Small makers of laboratory reagents, serums and light oils fill 20 ml glass dropper bottles in batches of a few hundred. By hand, doses vary, caps leak and wrists tire. They need a benchtop vial filling and capping machine that one operator can run. The operator loads empty bottles, sets the dropper caps on filled bottles by hand, and takes finished ones away. The machine does the rest.

It stands indoors, and spills are wiped off daily. The product may touch only materials that resist these liquids. One stop button must halt all motion, and nothing may fall afterwards.

The maker is a small builder of packaging machines. It has sheet metal, machining and welding shops, and suppliers for castings, mouldings, extrusions, rubber, coatings, drives, pneumatics and electronics.

| Need | Target or limit |
|---|---|
| Yearly volume | 60 |
| Output | at least 15 bottles a minute |
| Bottle | 35 mm across, 55 mm high, neck 18 mm, mouth 12 mm |
| Cap | 24 mm across; top of bulb 82 mm over the bottle's base when set on loosely |
| Taller bottles of the same width | up to 20 mm more |
| Dose | 5 to 20 ml, within 1 % |
| Cap torque | 0.7 N m |
| Room for bottles | 60 empty, 60 finished |
| Space on the bench | 1500 x 1100 mm, 850 mm high |
| Mass | at most 110 kg |
| Mains | 220 V, 160 W nominal |
| Compressed air | 0.5 MPa, 8 mm tube |
| Washing | product path off the machine within 10 minutes |
| Emergency stop | IEC 60204-1 |

# The design

**Four seconds for each bottle**

1. *Fill and cap at the same time.* Fifteen a minute leaves 4 s a bottle. Capping alone takes about 2.3 s: index 0.5, lower 31 mm at 80 mm/s 0.4, grip 0.2, two turns at 200 rpm 0.6, release 0.2, raise 0.4. Filling therefore has its own station and uses the same standstill.

2. *A turntable and a star wheel, not a belt.* Sixty bottles in single file need 60 x 35 = 2100 mm of belt, and the bench gives 1500. A 430 mm turntable stores them in a heap, and a star wheel then places each one exactly. Its eight pockets on a 216 mm circle stand 82.7 mm apart, which leaves 48 mm between bottles for the fingers that set the caps.

**From a heap to single file**

3. *A deflector that gives way.* Bottles heading for a narrow lane arch across its mouth. A rigid deflector would hold the arch up. This one is a 0.4 mm spring-steel blade that yields to two bottles abreast. The lane is 44 mm wide, so it passes one 35 mm bottle and never two. Those that miss it go round again. If the entry pocket stays empty for 0.8 s, the table runs back for 1 s.

4. *Step only on a bottle that is home.* A photoelectric sensor in the guide releases the wheel, since a half-entered bottle would be pinched.

5. *Drives.* A hundred empty bottles weigh 3.6 kg. Held still on the turning table they drag with 3.6 x 9.81 x 0.3 x 0.143 m = 1.5 N m, and the gear motor gives 4 N m through 5:1 gears. The wheel has the same spindle unit with a closed-loop stepper, also 4 N m. It also pushes the finished bottles into the tray: 72 there and six in the wheel, 4.8 kg in all, drag with 4.8 x 9.81 x 0.3 x 0.108 = 1.5 N m. Those in the lane, each start and any wedging in the funnel add to this, and are to be tested.

**A dose without valves**

6. *A rotating ceramic plunger.* A syringe of the same 15 mm bore would need 20 000 / 177 = 113 mm of stroke, and valves that sticky serum can hold open. A hose pump's dose drifts as the hose wears. Here a flat on the turning plunger opens each port in turn. At 20 degrees of tilt the stroke is 2 x 28 x sin 20° = 19.2 mm, or 3.4 ml a turn. Six turns give 20.3 ml, and the tilt screw trims that. Two turns at about 15 degrees give 5 ml.

7. *The hinge passes through the drive ball's lowest place.* The plunger thus stops 1 mm short of the sleeve's end at every tilt, and trapped air does not grow with small doses.

8. *Torque.* At 0.2 MPa the plunger pushes 35 N. At 25 degrees that takes 35 x 28 x sin 25° = 0.41 N m before friction, and the servo gives 0.64. Six turns in 3 s need only 120 rpm.

9. *Wetted parts* are 316 stainless, alumina and FKM, apart from the hoses, which are chosen to suit the liquid. Resistance to every reagent is not shown: ketones swell FKM, and hydrochloric acid pits 316. The buyer's list of liquids, not in yet, must be checked against these and the acrylic wheel, which spills can reach. With the drive peg and four flange screws out, the whole wet end comes off forward.

**Turning the cap and holding the bottle**

10. *Gripping fingers, not a friction disc.* A rubber disc pressed on the cap with 80 N turns it with at most 80 x 0.5 x 12 mm = 0.48 N m, too little for 0.7. A 40 mm air piston in the chuck pulls two bell cranks instead. Its net 476 N gives 476 / 2 x 16 / 40 = 95 N at each pad, and so 2 x 95 x 0.5 x 12 mm = 1.1 N m at a friction of 0.5.

11. *Torque from the drive's current.* A 0.32 N m servo with a 7:1 reducer gives about 2.1 N m. A slipping clutch would need setting by hand. The drive is to measure the seals' drag at each run-up and stop 0.7 N m above it; so far the model has only its torque limit.

12. *The bottle must not turn.* A 16 mm cylinder presses it into its pocket with 100 N. With friction of 0.5 at the rubber pad and 0.2 at the acrylic, that holds 100 x 0.7 x 17.5 mm = 1.2 N m.

**A head that floats**

13. *An air lift, not a screw axis.* The head must follow the cap down its thread. Lowered at reduced pressure, it rests on the cap with about 80 N. Raised, its nose clears the bulb by 14 mm. The open jaws hang 3 mm lower than the bulb's top, so a home switch stops the spindle with one jaw on each side of the bottles' path. The cylinder lifts with 206 N.

14. *Two 16 mm rods in four ball bushes under the deck.* A hard case is a head that catches on its way up: it is held 90 mm in front of the rods while the cylinder lifts with 206 N, 42 mm behind them. That makes 206 x 132 = 27 200 N mm. The bushes' middles are 43 mm apart, hence 27 200 / 43 / 2 = 316 N on each, which is rated at 774 N.

15. *Height.* A handwheel on an M14 x 2 screw raises the head by 31 mm, and the needle slides up 26 mm in its clamp. A rod hung from the carriage lands on the deck before the fingers reach wheel or clamp.

**A wet deck over dry controls**

16. *Aluminium deck, 15 mm.* 940 x 540 x 15 mm weighs 21 kg. In steel it would weigh 60 kg and bring the machine from 97 to 136 kg. Lip seals, wipers, O-rings and glands close the passages to the drives below. The deflector's fixed post is the exception: only a plain bush surrounds it, under the cover of the deflector block. A spill can creep through there to the drive below, so a seal round the post must be added before release.

17. *Stop.* The button's two contacts feed a safety relay, which cuts all four motor drives and the valves' supply. A pilot-operated check valve then locks the air that carries the head.

**Making sixty a year**

No piece repays a mould or die, so shapes suit general machines.
- Cabinet, trays, brackets and turntable: 304 sheet, laser cut. Folded pieces have plain bends.
- Deck and tray plates: routed tooling plate, with the edges broken.
- Blocks, arms and cheeks: milled 6061, with critical bores in one set-up.
- Track and guides: milled acetal, on which glass slides quietly.
- Spindles, pump case and chuck body: turned. The capping spindle, chuck piston, fingers and drive peg rub on their neighbours and are of 420 stainless, hardened at least where they rub.
- Fences: bent 6 mm rod welded to turned posts.
- Bought: motors, servo drives, reducer, bearings, seals, cylinders, valves, the lapped ceramic pair, sensors and panel parts.

**Cables and hoses**

The head's leads run through rubber-lined clips and a free loop to a gland on a raised block. The chuck's air tubes loop to a second gland. Air enters the turning chuck between lip seals in the bearing collar. The product hose arches from pump to needle.

**Assembly and service**

1. Weld the cabinet; fit feet, fans, inlets, regulators and panel parts.
2. Build both spindle units and hang them under the deck with their motors.
3. Fit track, turntable, guides, wheel and fences, then lift, head and pump.
4. Lower the deck and screw its brackets from outside.
5. Slide the wired control plate in through the rear hatch. It comes out the same way with three screws out and its leads and air tubes taken off.
6. Fit trays and nozzle arms; test earth, air and stop.

The chuck comes off downward by four screws for new O-rings.

**Check against the brief**

| Target | Verdict |
|---|---|
| 60 a year | no dedicated tooling; the shop hours for five machines a month are still to be worked out |
| 15 a minute | to be tested; of the 4 s, capping takes 2.3 s, but index and filling take 0.5 + 3 = 3.5 s |
| Bottle and cap | met: 36 mm pockets; the nose clears the bulb by 14 mm, and the parked jaws pass on either side of it |
| 20 mm taller | met: head 31 mm, needle 26 mm |
| 5 to 20 ml | met; the 1 % is to be tested |
| 0.7 N m | to be tested; 1.1 N m at the cap and 1.2 at the bottle rest on assumed friction |
| 60 and 60 bottles | met: trays hold 80 and 72 |
| Space | met: about 1330 x 925 mm, 736 mm high with the head at its highest |
| 110 kg | met: 97 kg |
| 220 V, 160 W | voltage met; nominal draw to be tested. Fuse and wiring bear 200 + 100 + 150 = 450 W |
| Air | inlet met: 8 mm; forces are worked at the full 0.5 MPa, so the loss in filter and valves is to be measured |
| Washing in 10 minutes | to be tested |
| Emergency stop | to be tested, with the run-out of the unbraked motors; if the head sinks as its locked air leaks, it needs a rod lock |

Weak spots, of which I accept only the second:
- The chuck has no guard in the model, and the operator's hands may work only one pocket away. Safety at the chuck is thus missed. No machine may go to an operator until an interlocked guard that fingers cannot reach past is fitted and tested. Still to be worked out are the way in and out for the bottles, since an opening for a capped one, at least 35 x 82 mm, lets fingers in too, and how the guard's switch joins the stop circuit.
- Bottles of another width need another wheel and guides.
- The blade may see about 560 MPa in a jam, an estimate still to be tested and set against the fatigue limit of its steel. Above that limit the blade must be thinner.
- The pump delivers in pulses. From a 3 mm needle the jet would average 0.9 m/s and peak near 3 m/s, so the needle's bore is 4 mm, as wide as the pump's ports. The jet then averages 0.5 m/s and peaks at 1.7 m/s. Foaming liquids may still need a slower fill, for which the output leaves only 4 - 0.5 = 3.5 s. Whether a serum foams at that pace is to be tested; one that does cannot be filled at 15 a minute. It would need a second filling station, or the buyer's consent to a lower output, which is still to be asked.

design.py (build123d, millimetres) builds the pieces and their assembly, and ends with product, the parts list, where each made piece names the folder of its shop programs. Its other words: bodies: what moves as one, the first standing still; joins: how the copies of a body hold; joints: a tree, each at 0 in the pose drawn; stops: copies that meet at the end of a range; loops: pins that close a linkage; couples: gears, screws, belts and cables; cables: drawn only; order: each copy with the way it comes from, and how far; show: about six seconds of the product at work; yearly: how many are made in a year; spec: the ratings, loads, sizes and flows of such a product; drives: what moves each axis; tools: tool points with their payload. Part 1 of 6:

FILE: design.py
"""Benchtop vial filling and capping machine.

A turntable feeds bottles to an eight-pocket star wheel. A valveless ceramic pump fills them, and a servo head with an
air chuck screws their caps down. The motors of table and wheel, the lift and the controls are in the cabinet.
"""

import math
from functools import cache

from build123d import *


# Screws: coarse pitch, clearance hole and counterbore by size
PITCH = {3: 0.5, 4: 0.7, 5: 0.8, 6: 1, 8: 1.25, 14: 2}
CLEAR = {3: 3.4, 4: 4.5, 5: 5.5, 6: 6.6, 8: 9}
COUNTERBORE = {3: 6.5, 4: 8, 5: 10, 6: 11, 8: 15}
SUNK_HEAD = 2.24  # ISO 10642, in diameters
LEAD_IN, PRESS = 0.5, 0.02  # chamfer of seats and spigots; a pressed pin's hole is so much smaller
EDGE_BREAK = 0.3  # cut edges that a hand meets are broken by so much
CORD, CORD_GROOVE, CORD_ROOM = 1.5, 2, 1.2  # O-rings: cord, groove width, and the room that the cord is squeezed into

# Cabinet
CABINET_L, CABINET_D, CABINET_FLOOR, CABINET_TOP = 900, 575, 25, 190
SHEET, BEND_R, CORNER_SEAM = 2, 2, 1.5
LIP_TOP, SLOPE = 48, 26
FLANGE_W, FLANGE_L = 22, 736
FRONT_TOP_Y = -CABINET_D / 2 + (CABINET_TOP - LIP_TOP) * math.tan(math.radians(SLOPE))
FOOT_D, FOOT_TOE_D, FOOT_SEAT, FOOT_SPAN = 38, 32, 7, (860, 524)
HATCH, HATCH_Z, COVER, COVER_SCREW_SPAN = (760, 128), 108, (790, 154), (776, 142)  # the control plate passes through it
BRACKET_YS, BRACKET_ZS, BRACKET_HOLES = (-191, 266), (61, 143), (45, 65)
BRACKET_W, BRACKET_T, BRACKET_LEG, BRACKET_ARM = 30, 4, 140, 75
# Front panel: (x, distance up the slope)
SCREEN_AT, SCREEN, SCREEN_CUTOUT, SCREEN_DEPTH = (222, 80), (204, 142), (192, 130), 34
SCREEN_CLIP_SPAN = 80
SWITCH_AT, BUZZER_AT, STOP_AT, PANEL_HOLE = (68, 107), (368, 104), (368, 43), 22.3
# Left wall: (y, z)
FANS_AT, FAN, FAN_DEPTH, FAN_SPAN = ((204, 103), (-133, 102)), 60, 25, 50
GRILLE_RADII, GRILLE_SLOT, GRILLE_SPOKE = (12, 19, 26), 4, 7
INLET_AT, INLET_CUTOUT, INLET_SPAN = (-20, 101), (27.5, 32), 40  # IEC 60320 C14 with fuse drawer
AIR_INLET_AT, AIR_INLET_D, PEDAL_SOCKET_AT, PEDAL_SOCKET_D = (-68, 99), 14, (148, 101), 16
REAR_GLAND_AT, GLAND_D, PUMP_LEAD_D = (-415, 158), 20, 7  # (x, z), M20 x 1.5
# Right wall: (y, z); the regulators' ports and screws pass through it
FILTER_AT, LOWERING_AT, RESET_AT, REGULATOR = (-70, 128), (20, 128), (-140, 100), (50, 40, 44)
REGULATOR_PORTS, REGULATOR_STUB, REGULATOR_SCREWS = ((-13, 6), (13, 6)), (14, 12), ((-17, -12), (17, -12))

# Deck and bottle track
DECK_L, DECK_FRONT, DECK_BACK, DECK_T, DECK_CORNER = 940, -238, 302, 15, 10
DECK_TOP = CABINET_TOP + DECK_T
DECK_THREAD = 10.5  # depth of its blind threads
TRACK_H = 23
TRACK_Z = DECK_TOP + TRACK_H
AMPLIFIER_GLAND_AT, ENTRY_GLAND_Y, SENSOR_GLAND_D, SENSOR_LEAD_D = (318, -62), 215, 12, 4  # M12 x 1.5
TUBE_GLAND_AT, TUBE_D, TUBE_SPAN = (244, 80), 4, 5
POST_SEAL_D, STAND_SEAL_D = 8.5, 13  # an O-ring lies round every screw that passes the deck
EARTH_STUDS_AT, DECK_EARTH_AT = ((-415, 20), (-415, 50)), (-400, 20)  # the mains' earth has a stud to itself
BOTTLE_D, BOTTLE_SHOULDER, BOTTLE_H, BOTTLE_NECK = 35, 40, 55, 18
CAP_D, CAP_SKIRT, CAP_TOP, BULB_D, BULB_TOP = 24, 44.5, 65, 9, 82  # as set on by hand, 3 mm short of tight

# Spindle unit of turntable and star wheel; heights from the deck's underside
HUB_BEARING = (20, 42, 12)  # 6004
HUB_BEARING_ZS = (-20, -1)
HOUSING_D, HOUSING_FLANGE_D, HOUSING_FLANGE_T, HOUSING_BOTTOM, HOUSING_TOP, HOUSING_PCD = 56, 90, 11, -23, 22, 74
HUB_SEAL, HOUSING_SEAL_Z = (25, 42, 7), DECK_T / 2
SPINDLE_FLANGE_D, SPINDLE_FLANGE_Z, SPINDLE_FACE, SPINDLE_TOP, SPINDLE_BOTTOM = 54, 25, 33, 37.5, -44
SPINDLE_PILOT, SPINDLE_BORE, SPINDLE_PCD = 20, 9, 40
MODULE, GEAR_TEETH, PINION_TEETH, BACKLASH = 1.5, 100, 20, 0.1
GEAR_CENTRES = MODULE * (GEAR_TEETH + PINION_TEETH) / 2
GEAR_Z, GEAR_W, GEAR_HUB_D, GEAR_HUB_H, GEAR_RING = -40, 12, 35, 16, (26, 4)
KEY_W, KEY_L, KEY_SINK, KEY_ROOF = 6, 14, 3.5, 12.8  # DIN 6885
PINION_Z, PINION_W, PINION_HUB_D, PINION_HUB_H = -52, 14, 22, 11
FLAG_R = 45
MOTOR_PLATE_T, MOTOR_SPACER_D, MOTOR_SPACER_H, MOTOR_SPACER_SPIGOT, MOTOR_SPACER_SINK = 8, 14, 48, 11, 1.5  # the spacers' spigots set the gears' centres
MOTOR_FACE = -MOTOR_SPACER_H - MOTOR_PLATE_T
MOTOR_SPACERS = ((62, -62), (132, 0), (62, 62))
NEMA23, NEMA23_PILOT, NEMA23_SPAN, NEMA23_FLANGE, NEMA23_SHAFT = 57, 38.1, 47.14, 5, (8, 21)  # NEMA 23 face
DRIVE_TURN = -90  # both motors lie toward the front

# Turntable and deflector
TABLE, TABLE_D, TABLE_T = (-225, 43), 430, 5
CENTRE_POST_D, CENTRE_POST_TOP, CENTRE_TONGUE = 8, 62, (6, 3)
DEFLECTOR_D, DEFLECTOR_H, DEFLECTOR_GAP, DEFLECTOR_FLAT, DEFLECTOR_TURN = 76, 29, 2, 33, 220
BLADE_T, BLADE_HEEL, BLADE_STRAIGHT, BLADE_TIP_R = 0.4, 19, 25, 5  # a leaf spring: a heap of bottles bends it by 560 MPa at most
BLADE_R, BLADE_SWEEP = 165, 60  # at rest its tail ends 175 from the table's axis, and lets the bottles go in line with the entry lane
BLADE_SCREW_Z, BLADE_SCREW_SPAN = 16, 20
BLADE_CREST = ((25, 29), (40, 22), (62, 20), (85, 22), (100, 20), (120, 13))  # (along, height) of its top edge

# Star wheel and guides; angles about the wheel from +x
WHEEL, POCKETS, POCKET_R, POCKET_W, POCKET_MOUTH = (50, 10), 8, 108, 36, 9.5
POCKET_FLOOR = POCKET_R - BOTTLE_D / 2  # a bottle that the clamp presses on it stands on the chuck's axis
POCKET_TIP, POCKET_RAMP, POCKET_TIP_R = 117, 26, 2  # the trailing tip is ramped back over so many degrees, and eases the queue away
WHEEL_D, WHEEL_T, WHEEL_Z, WHEEL_BORE = 244, 10, 251, 52
WHEEL_HUB_D, WHEEL_HUB_RECESS, DRIVE_PIN_R, DRIVE_PIN = 76, 6, 32, (5, 16)
WHEEL_CAP_LIP, WHEEL_PLAY = (58, 2), 0.2
RING_R, GUIDE_R, GUIDE_H, BACK_GUIDE_R = 178, 126.5, 22, 65
GUIDE_SCREW_R, GUIDE_SCREW_SINK, FRONT_GUIDE_SCREWS, BACK_GUIDE_SCREWS = 152, 10.5, (247.5, 292.5, 337.5, 22.5), (72, 100)
GUIDE_WASHER = (6.4, 12, 1.6)
DRAINS, DRAIN_W, DRAIN_H = (225, 270, 315), 30, 2
WELL_D, WELL_FLOOR, WELL_RIM, WELL_DRAIN = 80, 4, (90, 5), (8, 5)  # round the hub; floor and drain count from the deck
ENTRY_LANE, ENTRY_NOSE = (178, 222), 12  # radii about the turntable; the lane is wide enough for a bottle to pass the pocket's tip
RETURN_GAP, RETURN_R = 74, 205  # between deflector block and front guide; bottles that miss the lane go round again, two abreast
ENTRY_EYE_TURN, ENTRY_EYE_Z, ENTRY_EYE_WALL, ENTRY_EYE_ROOM = 11, 10, 8, (50, 24, 19)  # about the turntable; it sees a bottle that is home in its pocket
ENTRY_LEAD_X, ENTRY_LEAD_WAY = -11, (7, 13)
EXIT_ANGLE, EXIT_R, LANE_W = 15, 55, 37  # the stripper runs along y, 15 degrees off the pocket circle, so that no bottle wedges
FILL_ANGLE, CAP_CHECK_ANGLE = 180, 315
FIBRE_D, FIBRE_DROP, FIBRE_EXIT, FIBRE_WAY = 2.2, (160, 236), 332, (10, 8)  # the bottle sensor's fibre goes down at (radius, angle), and out between track and deck
EYE_BRACKET_AT, EYE_BRACKET_TURN, EYE_BRACKET, EYE_Z, EYE_SCREWS = (-133, -35), 54, (14, 50, 30), 25, (14, 24)
EYE_POST_R, EYE_POST, CAP_EYE_Z = 150, (12, 8, 155), 38
EYE_POST_SINK = 8
AMPLIFIER_AT, AMPLIFIER = (289, -88), (78, 10, 30)
CLAMP_X, CLAMP_BODY, CLAMP_STROKE, CLAMP_SCREWS = 146, (32, 32, 20), 10, ((16, -11), (16, 11))  # 16 mm bore
CLAMP_PAD, CLAMP_ROD_OUT, CLAMP_PORTS = (15, 6, 10), 3, (6, 25)
CLAMP_SINK = 6  # into the front guide, so that jaw and pad lie level with the star wheel
CLAMP_JAW_W, CLAMP_JAW_T, CLAMP_JAW_H, CLAMP_TONGUE = 12, 4, 17, (34, 6)

# Trays, their plates and the fences
TRAY_W, TRAY_H, INFEED_TRAY_L, OUTFEED_TRAY_L = 288, 48, 385, 330
PLATE_W, PLATE_T = 328, 10
PLATE_SPACER_D, PLATE_SPACER_H = 12, TRACK_H - PLATE_T
INFEED_TURN, INFEED_NEAR, INFEED_SEAT, INFEED_FAR = -24, 160, 222, 482  # distances from the turntable's axis
INFEED_SPACERS = ((-122, -205), (122, -205), (-110, -285), (50, -250))
TRAY_STUD, TRAY_STUDS = (5, 20), ((-100, -400), (100, -400))  # flush in the infeed tray's floor, with knurled nuts under its plate
OUTFEED, OUTFEED_FAR = (385, 112), 337  # the middle of the tray's mouth, from which the outfeed's places count
OUTFEED_SPACERS = ((60, -138), (60, 138), (-40, -60), (-130, 35))
TRAY_PIN, TRAY_PIN_SPAN, TRAY_PLAY = (4, 20), 220, 0.3  # two stops behind the outfeed tray
RAIL_D, RAIL_HEIGHTS, RAIL_R, RAIL_SIDE, RAIL_BEND, RAIL_OVERHANG = 6, (16, 42), 222, 153, 25, 5
POST_D, POST_TOP, POST_SETBACK = 10, 52, 4
BACK_RAIL_START, SIDE_RAIL_END = 37, 310
BACK_POST_ANGLES, SIDE_POST_ANGLES, INFEED_POSTS = (52, 82, 120, 160, 191), (297.5, 306.5), (180, 326, 472)
OUTFEED_POSTS = (-3, 163, 329)
FRONT_FUNNEL = ((-188, 7.5), (-110, 7.5), (-33, -RAIL_SIDE))
BACK_FUNNEL = ((-224, 51), (-155, 51), (-25, RAIL_SIDE))
FRONT_FUNNEL_POSTS, BACK_FUNNEL_POSTS = ((0, 0.4), (1, 0.36), (1, 0.6), (1, 0.85)), ((0, 0.2), (0, 0.78), (1, 0.55))  # (leg, share of it)

# Pump; places count from its hinge line, and those on the head from that line as tilted
PUMP_HINGE, PUMP_TILT, PUMP_MOST_TILT, CRANK_R = (-274, 265, 415), 20, 25, 28
PUMP_POST_XS, PUMP_POST_D, PUMP_POST_FLATS = (-151, -71), 20, (17, 65, 85)
PLATFORM_X, PLATFORM_Z, PLATFORM_T, PUMP_W = -166, -50, 8, 94
PUMP_POST_H = PUMP_HINGE[2] + PLATFORM_Z - PLATFORM_T - DECK_TOP
UPRIGHT_X, UPRIGHT_T, UPRIGHT_TOP, UPRIGHT_SCREW_SPAN = -41, 12, 76, 60
UPRIGHT_HOLE_SPAN, UPRIGHT_HOLE_ZS = 68, (-20, 70)
SERVO60, SERVO60_L, SERVO60_PILOT, SERVO60_PCD, SERVO60_FLANGE, SERVO60_SHAFT = 60, 92, 50, 70, 7, (14, 30)
CHEEK_T, CHEEK_PLAY, CHEEK_BOTTOM, CHEEK_TOP, CHEEK_FRONT, CHEEK_SCREW_ZS = 6, 0.05, -16, 71, 21, (-9, 64)
YOKE_W = PUMP_W - 2 * (CHEEK_T + CHEEK_PLAY)
YOKE_BACK, HEAD_PLATE_X, HEAD_PLATE_T = -19, 23, 12
PIVOT, LOCK_R, LOCK_ANGLE = (6, 12), 55, -12
SWIVEL_D, SWIVEL_L, SWIVEL_FLATS, SWIVEL_GAP, SWIVEL_LUG = 8, 28, 6, 9, 6
REAR_SWIVEL, FRONT_SWIVEL = (UPRIGHT_X - UPRIGHT_T / 2, 83), (HEAD_PLATE_X + HEAD_PLATE_T / 2, 79)
TILT_SCREW_L, TILT_THREAD_L, TILT_KNOB, TILT_NECK, TILT_SLEEVE_L, TILT_SLEEVE_BORE = 120, 50, (12, 9), (8, 5), 62, 5.2
CUP_D, CUP_BORE, CUP_BACK, CUP_FLOOR, CUP_RIM = 62, 50, -36, -23, 12
BALL_JOINT, BALL_D, BALL_W = (6, 16, 5), 13, 10  # high-misalignment spherical plain bearing; its wide ball tilts 27 degrees
PEG_SEAT, PEG_REACH, PEG_STUD, PEG_SLOT = 2, 30, (4, 9), (1.6, 1.5)  # from the plunger's axis
PLUNGER_CAP = (18, -8, 16)  # (diameter, from, to)
PLUNGER_D, PLUNGER_TIP, PLUNGER_TAIL, PLUNGER_FLAT = 15, 111, (10, 10), (78, 5)  # the flat keeps each port open for 172 degrees
SLEEVE_D, SLEEVE_END, SLEEVE_FLAT, PLUNGER_SEAL = 30, 112, 13.5, (15, 24, 5)
CASE_D, CASE_BACK, CASE_END, CASE_PCD, CASE_FLAT, PORT_X, PORT_D = 48, 33, 117, 39, 23, 82, 5
CASE_PLUG_X, CASE_PLUG_TURN = 53, 251
CASE_PLUG_L, CASE_PLUG_TIP = 8, (2, 1)  # a set screw M4, drawn tight with its nylon tip on the ceramic sleeve
END_SEAL_D, SLEEVE_SEAL_D = 22, 28  # O-rings on the sleeve's two ends
CASE_FLANGE, CASE_FLANGE_SPIGOT, CASE_FLANGE_PCD = (74, 4), 54, 64
NIPPLE_THREAD, NIPPLE_COLLAR, NIPPLE_STUD, HOSE_NUT, HOSE_D, SUCTION_D = 10, (14, 4), 8, (14, 16), 8, 11  # M10 x 1

# Nozzle stand; the arms run along +x from the needle to the post
NOZZLE_REACH, NOZZLE_TURN, NOZZLE_POST_D, NOZZLE_POST_H = 192, 88, 16, 159
ARM_Z, ARM_T, ARM_W = 350, 12, 22
ARM_SLIT, ARM_SLIT_END = 2, 20
POST_ARM, NEEDLE_ARM, ARM_SCREWS = (95, 205), (-15, 132), (104, 122)
POST_LEVER_X, NEEDLE_LEVER_X, POST_SLIT_L, POST_SLIT_W = 177, -8.5, 45, 5
NEEDLE_D, NEEDLE_BORE, NEEDLE_TIP, NEEDLE_Z, NEEDLE_L, NEEDLE_SPIGOT = 6, 4, (5.5, 24), 299, 68, 5.5  # the bore is as wide as the pump's ports, for a slow jet

# Column and lift
COLUMN_X, ROD_D, ROD_SPAN, ROD_TOP = 248, 16, 44, 515
COLUMN_W, COLUMN_T = 78, 34
LIFT_STROKE, LIFT_UP = 40, 12
BALL_BUSH, BUSH_PROUD, WIPER = (16, 28, 37), 5, (22, 3, 4)  # LM16UU
LIFT_GUIDE_T, LIFT_GUIDE_W, LIFT_GUIDE_H, LIFT_GUIDE_SCREW_SPAN = 36, 104, 75, (20, 88)
KEEPER_T, KEEPER_SCREWS = 3, ((-10, 0), (10, 0))
LIFT_CYLINDER_X, LIFT_CYLINDER, LIFT_CYLINDER_SPAN, LIFT_CYLINDER_SINK, LIFT_ROD_OUT = 42, (39.5, 79), 26, 5, 6  # ISO 21287, 25 x 40
ROD_BOTTOM = CABINET_TOP - LIFT_CYLINDER[1] - LIFT_ROD_OUT - LIFT_UP
CROSS_PLATE_T = 10
FOOT_BLOCK_Z, FOOT_BLOCK, TOP_BLOCK_Z, TOP_BLOCK_H, EDGE = 264, (28, 25), 499, 28, 3  # lowered, the foot block leaves 30 mm for a finger
CABLE_BLOCK_X, CABLE_BLOCK = 31, (28, 80, 65)
CABLE_WAY, CABLE_WAY_D, CABLE_BLOCK_SEAL_D, CABLE_BLOCK_SCREWS = (0, 27), 14, 23, ((0, -28), (0, 0))
LEAD_D, LEAD_SHANK, LEAD_JOURNAL, LEAD_NUT = 14, 16, 10, (22, 24)
BUSH_WALL, BUSH_L, HEIGHT_DOWN = 1, 10, 25
# The down stop hangs from the carriage and lands on the deck, so that at any height setting the fingers stay 2 mm over clamp and wheel.
HEAD_DROP, DOWN_STOP_AT, DOWN_STOP = 31, (10, 13), (5, 185)  # it is changed with wheel and guides for lower bottles
HANDWHEEL_D, HANDWHEEL_RIM, HANDWHEEL_HUB, HANDLE_R, HANDLE, HANDLE_TURN = 76, (20, 38), (24, 28), 27, (13, 44), 205

# Capping head; heights from the arm's underside
HEAD_Z, HEAD_ARM_T, HEAD_ARM_NOSE, CARRIAGE_DROP = 448, 20, 38, 39
HEAD_REACH = COLUMN_X - WHEEL[0] - POCKET_R
CARRIAGE_SLIT, CARRIAGE_LOCK_SPAN, CARRIAGE_LOCK_ZS = 2, 69, (-31, -10)
HEAD_LEADS = ((-2.8, 1.5, 5), (2.8, 1.5, 5), (0, -3.5, 3))  # (x, y, diameter) of the motor's, the encoder's and the home switch's lead in their gland
CLIP_W, CLIP_T, CLIP_BEND, CLIP_HOLE, CLIP_LINER, CLIP_LINER_W, LEAD_CLIP_D, TUBE_CLIP_D = 12, 0.8, 1.5, 5.3, 1.5, 14.4, 10, 8  # rubber-lined P-clips
CLIP_WALL, CLIP_TAB = CLIP_T + CLIP_LINER, 2 * CLIP_T + 0.2
CLIP_REACH, CLIP_RUBBER = {LEAD_CLIP_D: 13, TUBE_CLIP_D: 12.5}, {LEAD_CLIP_D: (5.34, 285), TUBE_CLIP_D: (4.7, 281)}  # from bundle to screw; the rubber's straight run and its arc
LEAD_CLIP_X, LEAD_CLIP_ZS, TUBE_CLIP_AT = 24, (10, 66), (64, 30)  # behind arm and block, and under the arm
BLOCK, BLOCK_H, BLOCK_ROOF, BLOCK_SCREW_SPAN, BLOCK_SLOT = 60, 55, 8, 48, (34, 9)
REDUCER_D, REDUCER_H, REDUCER_ADAPTER, REDUCER_PILOT, REDUCER_PCD, REDUCER_SHAFT, REDUCER_RATIO = 42, 35, 21, 26, 34, (10, 30), 7
SERVO40, SERVO40_L, SERVO40_PILOT, SERVO40_PCD, SERVO40_FLANGE, SERVO40_SHAFT = 40, 111, 30, 46, 5, (8, 25)
COUPLING_D, COUPLING_Z, COUPLING_H, COUPLING_SCREW_ZS, COUPLING_FLAT = 25, 29, 32, (34, 50), 4.5
COLLAR_D, COLLAR_FLANGE, COLLAR_SPIGOT, COLLAR_BOTTOM, COLLAR_TOP, COLLAR_PCD, COLLAR_FLAT = 48, (62, 8), 42, -42, 28, 53, 22.5
HEAD_BEARING, HEAD_BEARING_ZS = (12, 28, 8), (-6, 16)  # 6001
UNION_D, UNION_TOP, OPEN_PORT_Z, CLOSE_PORT_Z = 18, -8, -29, -17
UNION_SEAL, LANTERN_BORE, LANTERN_H, UNION_AIR_GROOVE = (22, 3), 19.5, 6, (23, 3)  # a lip seal on each side of each port
UNION_MOUTH, SEAL_RAMP = 23.6, 20  # the seals meet no edge steeper than so many degrees
CAPPER_TOP, AIRWAY_D, AIRWAY_R = 42, 3, 6.4
CHUCK_D, CHUCK_TOP, CHUCK_LID, CHUCK_BOTTOM, CHUCK_PCD = 60, -43, 8, -117, 50
CHUCK_SCREW_TURN, CHUCK_SCREW_SINK = 55, 33  # its screws go in from below, clear of the finger pins
PISTON_D, PISTON_H, PISTON_ROD, PISTON_TAIL, PISTON_STROKE, PISTON_END = 40, 11.5, 18, 8, 2.5, -122
CHUCK_SPIGOT_Z, CHUCK_FLOOR, ROD_SEAL_Z, TAIL_SEAL_Z, TAIL_SEAL_D = -56, -74, -86, -52, 8.5
FINGER_T, FINGER_PIVOT, FINGER_TIP_R, FINGER_TIP_D, FINGER_PIN, CHUCK_SLOT_H = 8, (23, -107), 7, 6, (4, 24), 19
FINGER_LEG, JAW_Z, JAW_H, JAW_W, JAW_OPEN, PAD_T = (25, 31), -153, 12, 18, 16.5, 2.5
NOSE_D, NOSE_BORE, NOSE_Z = 16, 11, -136
NOSE_SHANK, NOSE_BEAD = (14, 8), (14.6, 4)
SENSOR_D, SENSOR_L, SENSOR_GAP = 8, 22, 0.8  # M8 x 1 inductive switches; on stainless steel they are sure to 1.1 mm

# Controls, on a plate at the back of the cabinet: (x, y) of the middle, then length, width and height
# Drives, board and valves lie at the hatch, the taller rail units beyond them. With its three rear screws out, the plate draws off its front pins and out of the hatch.
CONTROL_PLATE, CONTROL_PLATE_Y, CONTROL_PLATE_T, STANDOFF_H = (750, 262), 131, 4, 8
CONTROL_Z = CABINET_FLOOR + STANDOFF_H + CONTROL_PLATE_T
PLATE_PINS, PLATE_FIXINGS = [[(x, y) for x in (-365, 79, 365)] for y in (8, 252)]
PLATE_PIN = (5, 5, 9, 4)  # a shoulder screw M4: the shoulder's diameter and length, and the head's
CONTROL_STANDOFFS = PLATE_PINS + PLATE_FIXINGS
UNITS = {
    "Mains filter": ((-328, 70), (60, 46, 30)),
    "Power supply": ((-192, 66), (159, 97, 30)),
    "Table drive": ((-122, 152), (96, 60, 28)),
    "Wheel drive": ((-122, 222), (118, 75, 34)),
    "Pump drive": ((-280, 195), (150, 125, 42)),
    "Capping drive": ((162, 195), (150, 125, 42)),
    "Valve manifold": ((311, 180), (100, 60, 24)),
    "Dump valve": ((335, 90), (50, 30, 40)),
    "Earth bar": ((-328, 112), (64, 12, 14)),
}
UNIT_EAR, UNIT_EAR_T = 10, 2
DIN_RAIL_AT, DIN_RAIL_L = (82, 70), 360  # IEC 60715, 35 x 7.5
DIN_UNITS = {
    "Safety relay": (-157, (22.5, 100, 92)),
    "Stop relay": (-120, (45, 84, 78)),
    "Breaker": (-77, (36, 80, 68)),
    "PLC": (18, (150, 90, 70)),
    "Terminal row": (126, (62, 48, 42)),
}
BOARD_AT, BOARD, BOARD_T, BOARD_SPAN, BOARD_STANDOFF = (12, 215), (120, 76), 1.6, (111, 67), 10

BOARD_TERMINALS = {
    "24 V": (-44, 30), "Pedal": (-28, 30), "PLC": (6, 30), "Valves": (42, 30), "Fan 1": (-53, 12), "Fan 2": (-53, -12), "Screen": (53, -19), "Buzzer": (53, -8), "Stop": (53, 4.5), "Dump": (53, 18),
    "Wheel home": (-40, -30), "Entry": (-24, -30), "Spindle home": (-8, -30), "Lift up": (8, -30), "Lift down": (24, -30), "Fibres": (40, -30),
}

# Bought units
TABLE_MOTOR_L, WHEEL_MOTOR_L = 90, 78
PUMP_PLUG, SERVO40_PLUG_ZS, PLUG_REACH, SERVO40_COVER_SCREW = (10, 26), (9, 106), 32, (-8, -83)
LIFT_CHECK, LIFT_CHECK_PORT = (13, 26), (9, 10)  # diameter and height; its side port lies so far out and up
ELBOW_Z, ELBOW_REACH, REED, VALVE_H, VALVE_PITCH = 12, 18.5, (4, 4.5, 22), 27, 26
DIN_H, TAG_T, LOCK_WASHER, FIBRE_TAIL = 7.5, 0.8, (4.3, 8, 0.5), 14
INPUT_HUB_D, INPUT_SCREW_X, SCREEN_CLIP_Z, SCREEN_CLIP_SCREW_X = 26, 8, -14, 7

ABOVE = (Align.CENTER, Align.CENTER, Align.MIN)
BELOW = (Align.CENTER, Align.CENTER, Align.MAX)
EAST, WEST, NORTH, SOUTH, UP, DOWN = (1, 0, 0), (-1, 0, 0), (0, 1, 0), (0, -1, 0), (0, 0, 1), (0, 0, -1)
FLIP = Rot(180, 0, 0)


def polar(radius, degrees, centre=(0, 0)):
    return centre[0] + radius * math.cos(math.radians(degrees)), centre[1] + radius * math.sin(math.radians(degrees))


def bolt_circle(diameter, count=4, start=45):
    return [polar(diameter / 2, start + 360 * k / count) for k in range(count)]


def corners(length, width, centre=(0, 0)):
    return [(centre[0] + x * length / 2, centre[1] + y * width / 2) for x in (-1, 1) for y in (-1, 1)]


def seen_from(origin, point):
    return point[0] - origin[0], point[1] - origin[1]


def over(points, z=0):
    return [Pos(x, y, z) for x, y in points]


def under(points, z=0):
    return [Pos(x, y, z) * FLIP for x, y in points]


def facing(point, normal):
    """A place on a side face: z points out of it, y up."""
    return Location(Plane(point, x_dir=Vector(UP).cross(Vector(normal)), z_dir=normal))


def within(frames, places):
    return [frame * place for frame in (frames if isinstance(frames, list) else [frames]) for place in places]


def plan(places):
    return [(place.position.X, place.position.Y) for place in places]


# Holes go down from the places in force.
def bore(diameter, depth):
    Cylinder(diameter / 2, depth, align=BELOW, mode=Mode.SUBTRACT)


def drilled(diameter, depth):
    bore(diameter, depth)
    with Locations(Pos(0, 0, -depth) * FLIP):
        Cone(diameter / 2, 0, 0.3 * diameter, align=ABOVE, mode=Mode.SUBTRACT)


def tapped(size, depth):
    drilled(size - PITCH[size], depth + 2 * PITCH[size])
    bore(size, depth)


def counterbored(size, sink, depth):
    bore(CLEAR[size], depth)
    bore(COUNTERBORE[size], sink)


def countersunk(size, depth):
    bore(CLEAR[size], depth)
    Cone(size / 2, SUNK_HEAD * size / 2, (SUNK_HEAD - 1) * size / 2, align=BELOW, mode=Mode.SUBTRACT)


def seat(diameter, depth):
    """A bore with a lead-in."""
    bore(diameter, depth)
    Cone(diameter / 2, diameter / 2 + LEAD_IN, LEAD_IN, align=BELOW, mode=Mode.SUBTRACT)


def half_section(*points):
    """Half the section of a turned piece, from corners (diameter, z) or (diameter, z, chamfer)."""
    spots = [Vector(p[0] / 2, 0, p[1]) for p in points]
    path = []
    for k, (spot, point) in enumerate(zip(spots, points)):
        path += [spot + (other - spot).normalized() * point[2] for other in (spots[k - 1], spots[(k + 1) % len(spots)])] if point[2:] else [spot]
    return Face(Wire.make_polygon(path))


def groove(diameter, root, start, end):
    return (diameter, start), (root, start), (root, end), (diameter, end)


def ring_groove(diameter, bore_diameter, z, room=CORD_ROOM):
    """The groove for an O-ring that seals in a bore, met on the way up."""
    return groove(diameter, bore_diameter - 2 * room, z - CORD_GROOVE / 2, z + CORD_GROOVE / 2)


def folded(points, thickness=SHEET, radius=BEND_R):
    """The section of a sheet whose outer face runs through the points, always bending to the left."""
    outer = [Vector(*p) for p in points]
    normals = [Vector(UP).cross((b - a).normalized()) for a, b in zip(outer, outer[1:])]
    inner = [p + (m + n) * (thickness / (1 + m.dot(n))) for p, m, n in zip(outer, normals[:1] + normals, normals + normals[-1:])]
    face = Face(Wire.make_polygon(outer + inner[::-1]))
    for line, r in ((inner, radius), (outer, radius + thickness)):
        face = face.fillet_2d(r, [v for v in face.vertices() if any((Vector(v) - p).length < 1e-6 for p in line[1:-1])])
    return face


def chamfered_rectangle(length, width, edge):
    with BuildSketch() as sketch:
        Rectangle(length, width)
        chamfer(sketch.vertices(), edge)
    return sketch.sketch


def gear_outline(teeth):
    """Involute teeth of 20 degrees; one stands on +x."""
    pitch = MODULE * teeth / 2
    base, tip, root = pitch * math.cos(math.radians(20)), pitch + MODULE, pitch - 1.25 * MODULE
    involute = lambda r: math.degrees(math.tan(math.acos(base / r)) - math.acos(base / r))
    half = lambda r: 90 / teeth - math.degrees(BACKLASH / 2 / pitch) + involute(pitch) - involute(max(r, base))
    foot = max(root, base)
    arc = lambda *points: Edge.make_three_point_arc(*[polar(*p) for p in points])
    tooth = [arc(*[(r, side * half(r)) for r in (foot, pitch, tip)]) for side in (-1, 1)]
    tooth += [Edge.make_line(*[polar(r, side * half(r)) for r in (root, foot)]) for side in (-1, 1) if foot > root]
    tooth += [arc((tip, -half(tip)), (tip, 0), (tip, half(tip))), arc((root, half(root)), (root, 180 / teeth), (root, 360 / teeth - half(root)))]
    return Face(Wire([edge.rotate(Axis.Z, 360 * k / teeth) for k in range(teeth) for edge in tooth]))


# ---------------------------------------------------------------- Where the groups stand

PANEL = Pos(0, -CABINET_D / 2, LIP_TOP) * Rot(90 - SLOPE, 0, 0)
TABLE_UNIT, WHEEL_UNIT = DRIVE_UNITS = [Pos(*centre, CABINET_TOP) * Rot(0, 0, DRIVE_TURN) for centre in (TABLE, WHEEL)]
DEFLECTOR = Pos(*TABLE, TRACK_Z + DEFLECTOR_GAP) * Rot(0, 0, DEFLECTOR_TURN)
GUIDE_TOP = Pos(*WHEEL, TRACK_Z + GUIDE_H)
INFEED = Pos(*TABLE, TRACK_Z) * Rot(0, 0, INFEED_TURN)
OUTFEED_PLACE = Pos(*OUTFEED, TRACK_Z)
PUMP = Pos(*PUMP_HINGE)
YOKE = PUMP * Rot(0, PUMP_TILT, 0)
ALONG_PUMP = Pos(0, 0, CRANK_R) * Rot(0, 90, 0)  # z along the shaft or the plunger, x down
CRANK, PLUNGER = PUMP * ALONG_PUMP, YOKE * ALONG_PUMP
NOZZLE = Pos(*polar(POCKET_R, FILL_ANGLE, WHEEL), 0) * Rot(0, 0, NOZZLE_TURN)
COLUMN = Pos(COLUMN_X, WHEEL[1], 0)
HEAD = Pos(WHEEL[0] + POCKET_R, WHEEL[1], HEAD_Z)
RODS = [(0, -ROD_SPAN / 2), (0, ROD_SPAN / 2)]
TABLE_FROM_WHEEL = seen_from(WHEEL, TABLE)
EXIT_X, LANE_Y = polar(POCKET_R, EXIT_ANGLE)[0], OUTFEED[1] - WHEEL[1] + (FRONT_FUNNEL[0][1] + BACK_FUNNEL[0][1]) / 2
EXIT_CENTRE = (EXIT_X + EXIT_R, LANE_Y - EXIT_R)
ENTRY_EYE_PLACE = Pos(*TABLE_FROM_WHEEL) * Rot(0, 0, ENTRY_EYE_TURN) * Pos(ENTRY_LANE[1], 0, -GUIDE_H)  # its x points into the back guide
ENTRY_EYE_HOLE, ENTRY_GLAND_AT = ENTRY_EYE_PLACE * facing((0, 0, ENTRY_EYE_Z), EAST), (WHEEL[0] + ENTRY_LEAD_X, ENTRY_GLAND_Y)
CABLE_BLOCK_PLACE = COLUMN * Pos(CABLE_BLOCK_X, 0, DECK_TOP)
FRONT_GUIDE_HOLES, BACK_GUIDE_HOLES = [[polar(GUIDE_SCREW_R, a) for a in angles] for angles in (FRONT_GUIDE_SCREWS, BACK_GUIDE_SCREWS)]
EYE_BRACKET_PLACE = Pos(*EYE_BRACKET_AT) * Rot(0, 0, EYE_BRACKET_TURN + 180)  # its foot points away from the bottle
EYE_POST_PLACE = Rot(0, 0, CAP_CHECK_ANGLE) * Pos(EYE_POST_R, 0)
CLAMP_PLACE = Pos(CLAMP_X, 0, -CLAMP_SINK)
BRACKETS = [Pos(side * (CABINET_L / 2 - SHEET), y, CABINET_TOP) * Rot(0, 0, 90 + 90 * side) for side in (-1, 1) for y in BRACKET_YS]
COVER_HOLES = [(x * COVER_SCREW_SPAN[0] / 2, y * COVER_SCREW_SPAN[1] / 2) for x in (-1, 0, 1) for y in (-1, 1)]
HATCH_PLACE = facing((0, CABINET_D / 2, HATCH_Z), NORTH)
REAR_GLAND = facing((REAR_GLAND_AT[0], CABINET_D / 2, REAR_GLAND_AT[1]), NORTH)
DIN_SCREWS = [(-DIN_RAIL_L / 2 + 6, 0), (DIN_RAIL_L / 2 - 6, 0)]
AMPLIFIER_RAIL, AMPLIFIER_RAIL_L, AMPLIFIER_SCREWS = Pos(*AMPLIFIER_AT, DECK_TOP) * Rot(0, 0, 90), 30, [(-8, 0), (8, 0)]


def left_wall(at):
    return facing((-CABINET_L / 2, *at), WEST)


def right_wall(at):
    return facing((CABINET_L / 2, *at), EAST)


def unit_ears(size):
    return [(-(size[0] + UNIT_EAR) / 2, 0), ((size[0] + UNIT_EAR) / 2, 0)]


UNIT_HOLES = [(at[0] + x, at[1] + y) for at, size in UNITS.values() for x, y in unit_ears(size)]

# The tilt screw runs from the swivel on the head to the one on the upright; its z points to its knob.
REAR_PIVOT, FRONT_PIVOT = [(frame * Pos(x, 0, z)).position for frame, (x, z) in ((PUMP, REAR_SWIVEL), (YOKE, FRONT_SWIVEL))]
REAR_SWIVEL_PLACE, FRONT_SWIVEL_PLACE = [Location(Plane(at, x_dir=FRONT_PIVOT - REAR_PIVOT, z_dir=NORTH)) for at in (REAR_PIVOT, FRONT_PIVOT)]
TILT_SCREW = FRONT_SWIVEL_PLACE * Pos(SWIVEL_FLATS / 2, 0, 0) * Rot(0, 90, 0)

# Posts turn their notches, at +x, to the rail.
LONG_POSTS = [Pos(*polar(RAIL_R + POST_SETBACK, a, TABLE), DECK_TOP) * Rot(0, 0, a + 180) for a in BACK_POST_ANGLES + SIDE_POST_ANGLES]
INFEED_POST_PLACES = [Pos(side * (RAIL_SIDE + POST_SETBACK), -v) * Rot(0, 0, 90 + 90 * side) for side in (-1, 1) for v in INFEED_POSTS]


def funnel_posts(funnel, posts, side):
    spots = [(Vector(*funnel[leg]), Vector(*funnel[leg + 1]), share) for leg, share in posts]
    spots += [(Vector(x, side * RAIL_SIDE), Vector(x + 1, side * RAIL_SIDE), 0) for x in OUTFEED_POSTS]
    return [Location(Plane(a + (b - a) * share, x_dir=(b - a).cross(Vector(0, 0, side)), z_dir=UP)) * Pos(-POST_SETBACK, 0) for a, b, share in spots]


FRONT_POST_PLACES, BACK_POST_PLACES = funnel_posts(FRONT_FUNNEL, FRONT_FUNNEL_POSTS, -1), funnel_posts(BACK_FUNNEL, BACK_FUNNEL_POSTS, 1)
SHORT_POSTS = within(INFEED, INFEED_POST_PLACES) + within(OUTFEED_PLACE, FRONT_POST_PLACES + BACK_POST_PLACES)
INFEED_SCREWS = [Pos(x, y, -SHEET * (y < -INFEED_SEAT)) for x, y in INFEED_SPACERS]  # sunk deeper under a tray
OUTFEED_SCREWS = [Pos(x, y, -SHEET * (x > 0)) for x, y in OUTFEED_SPACERS]
PLATE_SCREWS = within(INFEED, INFEED_SCREWS) + within(OUTFEED_PLACE, OUTFEED_SCREWS)
STAND_POSTS = plan([PUMP * Pos(x, 0) for x in PUMP_POST_XS] + [NOZZLE * Pos(NOZZLE_REACH, 0)])
LIFT_CYLINDER_HOLES, LIFT_GUIDE_SCREWS = corners(LIFT_CYLINDER_SPAN, LIFT_CYLINDER_SPAN, (LIFT_CYLINDER_X, 0)), corners(*LIFT_GUIDE_SCREW_SPAN)
CABLE_BLOCK_HOLES, CABLE_WAY_AT = plan(within(CABLE_BLOCK_PLACE, over(CABLE_BLOCK_SCREWS))), plan([CABLE_BLOCK_PLACE * Pos(*CABLE_WAY)])[0]
TRAY_PINS = [(OUTFEED_TRAY_L + TRAY_PLAY + TRAY_PIN[0] / 2, side * TRAY_PIN_SPAN / 2) for side in (-1, 1)]


# ---------------------------------------------------------------- Cabinet and deck

CABINET_CORNERS = [(FRONT_TOP_Y, CABINET_TOP), (-CABINET_D / 2, LIP_TOP), (-CABINET_D / 2, CABINET_FLOOR), (CABINET_D / 2, CABINET_FLOOR), (CABINET_D / 2, CABINET_TOP)]


def make_cabinet_shell():
    """Sloped front, floor and back, folded from one sheet."""
    section = folded([(FRONT_TOP_Y + FLANGE_W, CABINET_TOP), *CABINET_CORNERS, (CABINET_D / 2 - FLANGE_W, CABINET_TOP)])
    outer_r = BEND_R + SHEET
    slope_l = (CABINET_TOP - LIP_TOP) / math.cos(math.radians(SLOPE)) - outer_r * math.tan(math.radians(45 - SLOPE / 2))
    with BuildPart() as shell:
        extrude(Plane.YZ * section, amount=CABINET_L / 2 - SHEET, both=True)
        for x in (-(CABINET_L + FLANGE_L) / 4, (CABINET_L + FLANGE_L) / 4):  # the top flanges stop short of the deck brackets
            with Locations(PANEL * Pos(x, slope_l + FLANGE_W / 2)):
                Box((CABINET_L - FLANGE_L) / 2, FLANGE_W, 3 * FLANGE_W, mode=Mode.SUBTRACT)
            with Locations((x, CABINET_D / 2, CABINET_TOP - outer_r)):
                Box((CABINET_L - FLANGE_L) / 2, 3 * FLANGE_W, FLANGE_W, align=ABOVE, mode=Mode.SUBTRACT)
        with BuildSketch(Plane(PANEL)):
            with Locations(SCREEN_AT):
                RectangleRounded(*SCREEN_CUTOUT, 2)
            with Locations(SWITCH_AT, BUZZER_AT, STOP_AT):
                Circle(PANEL_HOLE / 2)
        extrude(amount=-SHEET, mode=Mode.SUBTRACT)
        with BuildSketch(Plane(HATCH_PLACE)):
            RectangleRounded(*HATCH, 10)
            with Locations(*COVER_HOLES):
                Circle(5.4 / 2)  # clinch nuts M4
        extrude(amount=-SHEET, mode=Mode.SUBTRACT)
        with Locations(REAR_GLAND):
            bore(GLAND_D + 0.5, SHEET)
        with Locations(*under(corners(*FOOT_SPAN), CABINET_FLOOR)):
            bore(8.7, SHEET)  # clinch nuts M6
        with Locations(*under(CONTROL_STANDOFFS, CABINET_FLOOR)):
            bore(7.1, SHEET)  # clinch standoffs M4
        with Locations(*under(EARTH_STUDS_AT, CABINET_FLOOR)):
            bore(4, SHEET)
    return shell.part


def end_wall_outline():
    with BuildSketch() as wall:
        Polygon(*CABINET_CORNERS, align=None)
        fillet(wall.vertices().filter_by_position(Axis.Y, 0, LIP_TOP + 1), BEND_R + SHEET)
        with Locations(*[(y, z) for y in BRACKET_YS for z in BRACKET_ZS]):
            Circle(CLEAR[5] / 2, mode=Mode.SUBTRACT)
    return wall.sketch


def dress_corner(wall, z):
    """The welded corner between an end wall and the shell is ground off."""
    chamfer(wall.edges().filter_by_position(Axis.Z, z, z).filter_by(GeomType.LINE).sort_by(Axis.Y)[:-1], CORNER_SEAM)


def make_right_wall():
    with BuildPart() as wall:
        extrude(end_wall_outline(), amount=SHEET)
        dress_corner(wall, SHEET)
        with Locations(*over((FILTER_AT, LOWERING_AT), SHEET)):
            with Locations(*REGULATOR_PORTS):
                bore(REGULATOR_STUB[0] + 1, SHEET)
            with Locations(*REGULATOR_SCREWS):
                bore(CLEAR[4], SHEET)
        with Locations((*RESET_AT, SHEET)):
            bore(PANEL_HOLE, SHEET)
    return wall.part


# The slots of the fans' guards: (centre, radius, from, to)
GRILLE_ARCS = [(at, radius, start + gap / 2, start + 90 - gap / 2) for at in FANS_AT for radius in GRILLE_RADII for gap in [math.degrees(GRILLE_SPOKE / radius)] for start in (45, 135, 225, 315)]


def make_left_wall():
    with BuildPart() as wall:
        extrude(end_wall_outline(), amount=SHEET)
        dress_corner(wall, 0)
        with BuildSketch():
            for at, radius, start, end in GRILLE_ARCS:
                SlotArc(Edge.make_circle(radius, Plane((*at, 0)), start, end), GRILLE_SLOT)
            for at in FANS_AT:
                with Locations(*corners(FAN_SPAN, FAN_SPAN, at)):
                    Circle(CLEAR[4] / 2)
            with Locations(INLET_AT):
                RectangleRounded(*INLET_CUTOUT, 1)
                with Locations((-INLET_SPAN / 2, 0), (INLET_SPAN / 2, 0)):
                    Circle(CLEAR[3] / 2)
            for at, diameter in ((AIR_INLET_AT, AIR_INLET_D), (PEDAL_SOCKET_AT, PEDAL_SOCKET_D)):
                with Locations(at):
                    Circle(diameter / 2 + 0.2)
        extrude(amount=SHEET, mode=Mode.SUBTRACT)
    return wall.part


def make_service_cover():
    with BuildPart() as cover:
        with BuildSketch():
            RectangleRounded(*COVER, 6)
            with Locations(*COVER_HOLES):
                Circle(CLEAR[5] / 2, mode=Mode.SUBTRACT)
        extrude(amount=SHEET)
    return cover.part


def make_control_plate():
    shift = lambda points: over([(x, y - CONTROL_PLATE_Y) for x, y in points], CONTROL_PLATE_T)
    with BuildPart() as plate:
        with BuildSketch():
            RectangleRounded(*CONTROL_PLATE, 4)
            with Locations(*[(x, -CONTROL_PLATE[1] / 2) for x, _ in PLATE_PINS]):  # forks for the front pins
                SlotCenterToCenter(2 * (PLATE_PINS[0][1] - CONTROL_PLATE_Y) + CONTROL_PLATE[1], CLEAR[5], rotation=90, mode=Mode.SUBTRACT)
        extrude(amount=CONTROL_PLATE_T)
        with Locations(*shift(PLATE_FIXINGS)):
            bore(CLEAR[5], CONTROL_PLATE_T)
        with Locations(*shift(UNIT_HOLES + plan(within(Pos(*DIN_RAIL_AT), over(DIN_SCREWS))) + corners(*BOARD_SPAN, BOARD_AT))):
            bore(3, CONTROL_PLATE_T)  # M3
    return plate.part


@cache
def make_deck_bracket():
    """Hangs under the deck and is screwed to an end wall."""
    with BuildPart() as bracket:
        extrude(Plane.XZ * folded([(BRACKET_ARM, 0), (0, 0), (0, -BRACKET_LEG)], BRACKET_T, BRACKET_T), amount=BRACKET_W / 2, both=True)
        with Locations(*over([(x, 0) for x in BRACKET_HOLES])):
            bore(CLEAR[6], BRACKET_T)
        with Locations(*[facing((0, 0, z - CABINET_TOP), WEST) for z in BRACKET_ZS]):
            bore(4, BRACKET_T)  # M4
    return bracket.part

def make_deck():
    rods, spacers = plan(within(COLUMN, over(RODS))), plan(within(DRIVE_UNITS, over(MOTOR_SPACERS)))
    with BuildPart() as deck:
        with BuildSketch():
            with Locations((0, (DECK_FRONT + DECK_BACK) / 2)):
                RectangleRounded(DECK_L, DECK_BACK - DECK_FRONT, DECK_CORNER)
        extrude(amount=DECK_T)
        # from below
        with Locations(*under([TABLE, WHEEL])):
            seat(HOUSING_D, DECK_T)
        with Locations(*under(spacers + plan(within(DRIVE_UNITS, over(bolt_circle(HOUSING_PCD))) + within(BRACKETS, over([(x, 0) for x in BRACKET_HOLES])) + within(COLUMN, over(LIFT_GUIDE_SCREWS))))):
            tapped(6, DECK_THREAD)
        with Locations(*under(spacers)):
            bore(MOTOR_SPACER_SPIGOT, MOTOR_SPACER_SINK + 0.3)
        with Locations(*under(rods)):
            seat(BALL_BUSH[1] + 0.1, BUSH_PROUD + 0.3)
            bore(ROD_D + 1, DECK_T)
        with Locations(*under(plan(within(COLUMN, over(LIFT_CYLINDER_HOLES))) + [DECK_EARTH_AT])):
            tapped(4, 8)
        with Locations(*under(plan(LONG_POSTS))):
            counterbored(5, 5.5, DECK_T)
        with Locations(*under(CABLE_BLOCK_HOLES)):
            counterbored(6, 6.5, DECK_T)
        with Locations(*under(STAND_POSTS)):
            counterbored(8, 8.5, DECK_T)
        with Locations(*under([CABLE_WAY_AT])):
            seat(CABLE_WAY_D, DECK_T)
        # from above
        with Locations(*over(rods, DECK_T)):
            bore(WIPER[0] - PRESS, WIPER[1])
        with Locations(*over(plan(within(Pos(*WHEEL), over(FRONT_GUIDE_HOLES + BACK_GUIDE_HOLES))), DECK_T)):
            tapped(6, DECK_THREAD)
        with Locations(*over(plan(PLATE_SCREWS), DECK_T)):
            tapped(5, DECK_THREAD)
        with Locations(*over(plan(within(AMPLIFIER_RAIL, over(AMPLIFIER_SCREWS))), DECK_T)):
            tapped(3, 8)
        for spots, diameter in ((plan(LONG_POSTS), POST_SEAL_D), (STAND_POSTS + CABLE_BLOCK_HOLES, STAND_SEAL_D)):
            with Locations(*over(spots, DECK_T)):
                bore(diameter, CORD_ROOM)
        for spots, size in (([TUBE_GLAND_AT], GLAND_D), ([AMPLIFIER_GLAND_AT, ENTRY_GLAND_AT], SENSOR_GLAND_D)):
            with Locations(*over(spots, DECK_T)):
                bore(size - 1.5, DECK_T)
                bore(size, 12)
    return deck.part


# ---------------------------------------------------------------- Spindle units, the same under turntable and wheel

HUB_CLIP_Z = HUB_BEARING_ZS[1] + HUB_BEARING[2]
GEAR_TOP = GEAR_Z + GEAR_HUB_H


@cache
def make_bearing_housing():
    outer, spigot = HUB_BEARING[1], HOUSING_D - 0.04
    with BuildPart() as housing:
        revolve(half_section(
            (outer - 5, HOUSING_BOTTOM), (HOUSING_D, HOUSING_BOTTOM, LEAD_IN), (HOUSING_D, -HOUSING_FLANGE_T), (HOUSING_FLANGE_D, -HOUSING_FLANGE_T, LEAD_IN),
            (HOUSING_FLANGE_D, 0, LEAD_IN), (spigot, 0), *ring_groove(spigot, HOUSING_D, HOUSING_SEAL_Z), (spigot, HOUSING_TOP, 1), (outer, HOUSING_TOP, 1),
            *groove(outer, 44.5, HUB_CLIP_Z + 1.85, HUB_CLIP_Z),  # DIN 472
            (outer, HUB_BEARING_ZS[0]), (outer - 5, HUB_BEARING_ZS[0])), Axis.Z)
        with Locations(*over(bolt_circle(HOUSING_PCD))):
            bore(CLEAR[6], HOUSING_FLANGE_T)
    return housing.part


@cache
def make_hub_spindle():
    journal, gear_seat, pilot, bush = HUB_BEARING[0] + 0.01, HUB_BEARING[0] - 0.03, SPINDLE_PILOT - 0.04, CENTRE_POST_D + 2 * BUSH_WALL
    with BuildPart() as spindle:
        revolve(half_section(
            (SPINDLE_BORE, SPINDLE_BOTTOM), (gear_seat, SPINDLE_BOTTOM, LEAD_IN), *groove(gear_seat, 19, GEAR_Z - 1.4, GEAR_Z - 0.1),  # DIN 471
            (gear_seat, HUB_BEARING_ZS[0] - 0.5), (journal, HUB_BEARING_ZS[0]), (journal, HUB_CLIP_Z), (HUB_SEAL[0], HUB_CLIP_Z, LEAD_IN), (HUB_SEAL[0], SPINDLE_FLANGE_Z),
            (SPINDLE_FLANGE_D, SPINDLE_FLANGE_Z, LEAD_IN), (SPINDLE_FLANGE_D, SPINDLE_FACE, LEAD_IN), (pilot, SPINDLE_FACE), (pilot, SPINDLE_TOP, LEAD_IN),
            (bush, SPINDLE_TOP, LEAD_IN), (bush, SPINDLE_TOP - BUSH_L), (SPINDLE_BORE, SPINDLE_TOP - BUSH_L)), Axis.Z)
        with BuildSketch(Plane(facing((gear_seat / 2, 0, GEAR_Z + GEAR_HUB_H / 2), EAST))):
            SlotOverall(KEY_L, KEY_W, rotation=90)
        extrude(amount=-KEY_SINK, mode=Mode.SUBTRACT)
        with Locations(*over(bolt_circle(SPINDLE_PCD), SPINDLE_FACE)):
            bore(5, SPINDLE_FACE - SPINDLE_FLANGE_Z)  # M5
    return spindle.part


@cache
def spacer(inner, outer, height):
    with BuildPart() as ring:
        revolve(half_section((inner, 0), (outer, 0, 0.3), (outer, height, 0.3), (inner, height)), Axis.Z)
    return ring.part


def make_hub_spacer():
    return spacer(HUB_BEARING[1] - 5, HUB_BEARING[1] - 0.2, HUB_BEARING_ZS[1] - HUB_BEARING_ZS[0] - HUB_BEARING[2])


def make_hub_inner_spacer():
    """Carries the force from one inner ring to the other while the spindle is pressed in, so that the balls carry none."""
    return spacer(HUB_BEARING[0] + 0.2, GEAR_RING[0], HUB_BEARING_ZS[1] - HUB_BEARING_ZS[0] - HUB_BEARING[2])


def make_gear_ring():
    return spacer(HUB_BEARING[0] + 0.2, *GEAR_RING)


def make_motor_spacer():
    spigot, low, high = MOTOR_SPACER_SPIGOT - 0.05, MOTOR_SPACER_SINK, MOTOR_SPACER_SINK + MOTOR_SPACER_H
    with BuildPart() as post:
        revolve(half_section((CLEAR[6], 0), (spigot, 0, 0.3), (spigot, low), (MOTOR_SPACER_D, low, 0.3), (MOTOR_SPACER_D, high, 0.3), (spigot, high), (spigot, high + low, 0.3), (CLEAR[6], high + low)), Axis.Z)
    return post.part


def make_plate_spacer():
    return spacer(CLEAR[5], PLATE_SPACER_D, PLATE_SPACER_H)


@cache
def make_gear():
    with BuildPart() as gear:
        extrude(gear_outline(GEAR_TEETH), amount=GEAR_W, dir=UP)
        Cylinder(GEAR_HUB_D / 2, GEAR_HUB_H, align=ABOVE)
        with Locations((0, 0, GEAR_HUB_H)):
            seat(HUB_BEARING[0], GEAR_HUB_H)
        Box(KEY_ROOF, KEY_W, GEAR_HUB_H, align=(Align.MIN, Align.CENTER, Align.MIN), mode=Mode.SUBTRACT)
        with Locations((FLAG_R, 0, GEAR_W)):
            bore(5, GEAR_W)  # M5, for the home flag
    return gear.part


@cache
def make_pinion():
    with BuildPart() as pinion:
        Cylinder(PINION_HUB_D / 2, PINION_HUB_H, align=ABOVE)
        extrude(Pos(0, 0, PINION_HUB_H) * gear_outline(PINION_TEETH), amount=PINION_W, dir=UP)
        with Locations(FLIP):
            seat(NEMA23_SHAFT[0], PINION_HUB_H + PINION_W)
        with Locations(facing((PINION_HUB_D / 2, 0, PINION_HUB_H / 2), EAST)):
            bore(4, PINION_HUB_D / 2)  # M4
    return pinion.part


@cache
def make_motor_plate():
    with BuildPart() as plate:
        with BuildSketch() as outline:
            Polygon((-14, -14), (54, -74), (74, -74), (143, -14), (143, 14), (74, 74), (54, 74), (-14, 14), align=None)
            fillet(outline.vertices(), 10)
        extrude(amount=MOTOR_PLATE_T)
        with Locations(*under(MOTOR_SPACERS)):
            bore(CLEAR[6], MOTOR_PLATE_T)
        with Locations(*over(MOTOR_SPACERS, MOTOR_PLATE_T)):
            bore(MOTOR_SPACER_SPIGOT, MOTOR_SPACER_SINK + 0.3)
        with Locations(*under([(GEAR_CENTRES, 0)])):
            seat(NEMA23_PILOT, MOTOR_PLATE_T)
            with Locations(*corners(NEMA23_SPAN, NEMA23_SPAN)):
                bore(4, MOTOR_PLATE_T)  # M4
        with Locations(*under([(FLAG_R, 0)])):
            bore(SENSOR_D, MOTOR_PLATE_T)  # M8 x 1
        with Locations(FLIP):
            bore(CLEAR[4], MOTOR_PLATE_T)
        with BuildSketch(Plane.XY.offset(MOTOR_PLATE_T)):  # keeps the centre post from turning
            SlotCenterToCenter(CENTRE_POST_D, CENTRE_TONGUE[0] + 0.05, rotation=DEFLECTOR_TURN - DRIVE_TURN + 90)
        extrude(amount=-CENTRE_TONGUE[1], mode=Mode.SUBTRACT)
    return plate.part


# ---------------------------------------------------------------- Turntable


def make_turntable():
    with BuildPart() as table:
        Cylinder(TABLE_D / 2, TABLE_T, align=BELOW)
        bore(SPINDLE_PILOT, TABLE_T)
        with Locations(*bolt_circle(SPINDLE_PCD)):
            countersunk(5, TABLE_T)
    return table.part


CENTRE_POST_L = CENTRE_POST_TOP + MOTOR_SPACER_H + CENTRE_TONGUE[1]
DEFLECTOR_SOCKET = CABINET_TOP + CENTRE_POST_TOP - TRACK_Z - DEFLECTOR_GAP


def make_centre_post():
    """Stands still inside the turntable's spindle and carries the deflector."""
    tip, shoulder = CENTRE_POST_D - 0.06, CENTRE_POST_L - DEFLECTOR_SOCKET - 1
    with BuildPart() as post:
        revolve(half_section((0, 0), (CENTRE_POST_D, 0, 0.3), (CENTRE_POST_D, shoulder), (tip, shoulder + 0.5), (tip, CENTRE_POST_L, LEAD_IN), (0, CENTRE_POST_L)), Axis.Z)
        with Locations(FLIP):
            tapped(4, 10)
        with Locations(facing((CENTRE_POST_D / 2, 0, CENTRE_POST_L - DEFLECTOR_SOCKET + BLADE_SCREW_Z), EAST)):
            Box(CENTRE_POST_D, 7, 1, align=BELOW, mode=Mode.SUBTRACT)  # flat for the set screw
        with Locations(*[facing((side * CENTRE_TONGUE[0] / 2, 0, 0), (side, 0, 0)) for side in (-1, 1)]):
            Box(CENTRE_POST_D, 2 * CENTRE_TONGUE[1] + 1, CENTRE_POST_D, align=ABOVE, mode=Mode.SUBTRACT)  # the tongue
    return post.part


def make_deflector_block():
    with BuildPart() as block:
        with BuildSketch():
            Circle(DEFLECTOR_D / 2)
            split(bisect_by=Plane.YZ.offset(DEFLECTOR_FLAT), keep=Keep.BOTTOM)
        extrude(amount=DEFLECTOR_H)
        with Locations(FLIP):
            seat(CENTRE_POST_D, DEFLECTOR_SOCKET)
        with Locations(facing((DEFLECTOR_FLAT, 0, BLADE_SCREW_Z), EAST)):
            bore(5, DEFLECTOR_FLAT)  # M5
            bore(CLEAR[5], DEFLECTOR_FLAT - 15)
            with Locations((-BLADE_SCREW_SPAN / 2, 0), (BLADE_SCREW_SPAN / 2, 0)):
                tapped(3, 8)
    return block.part
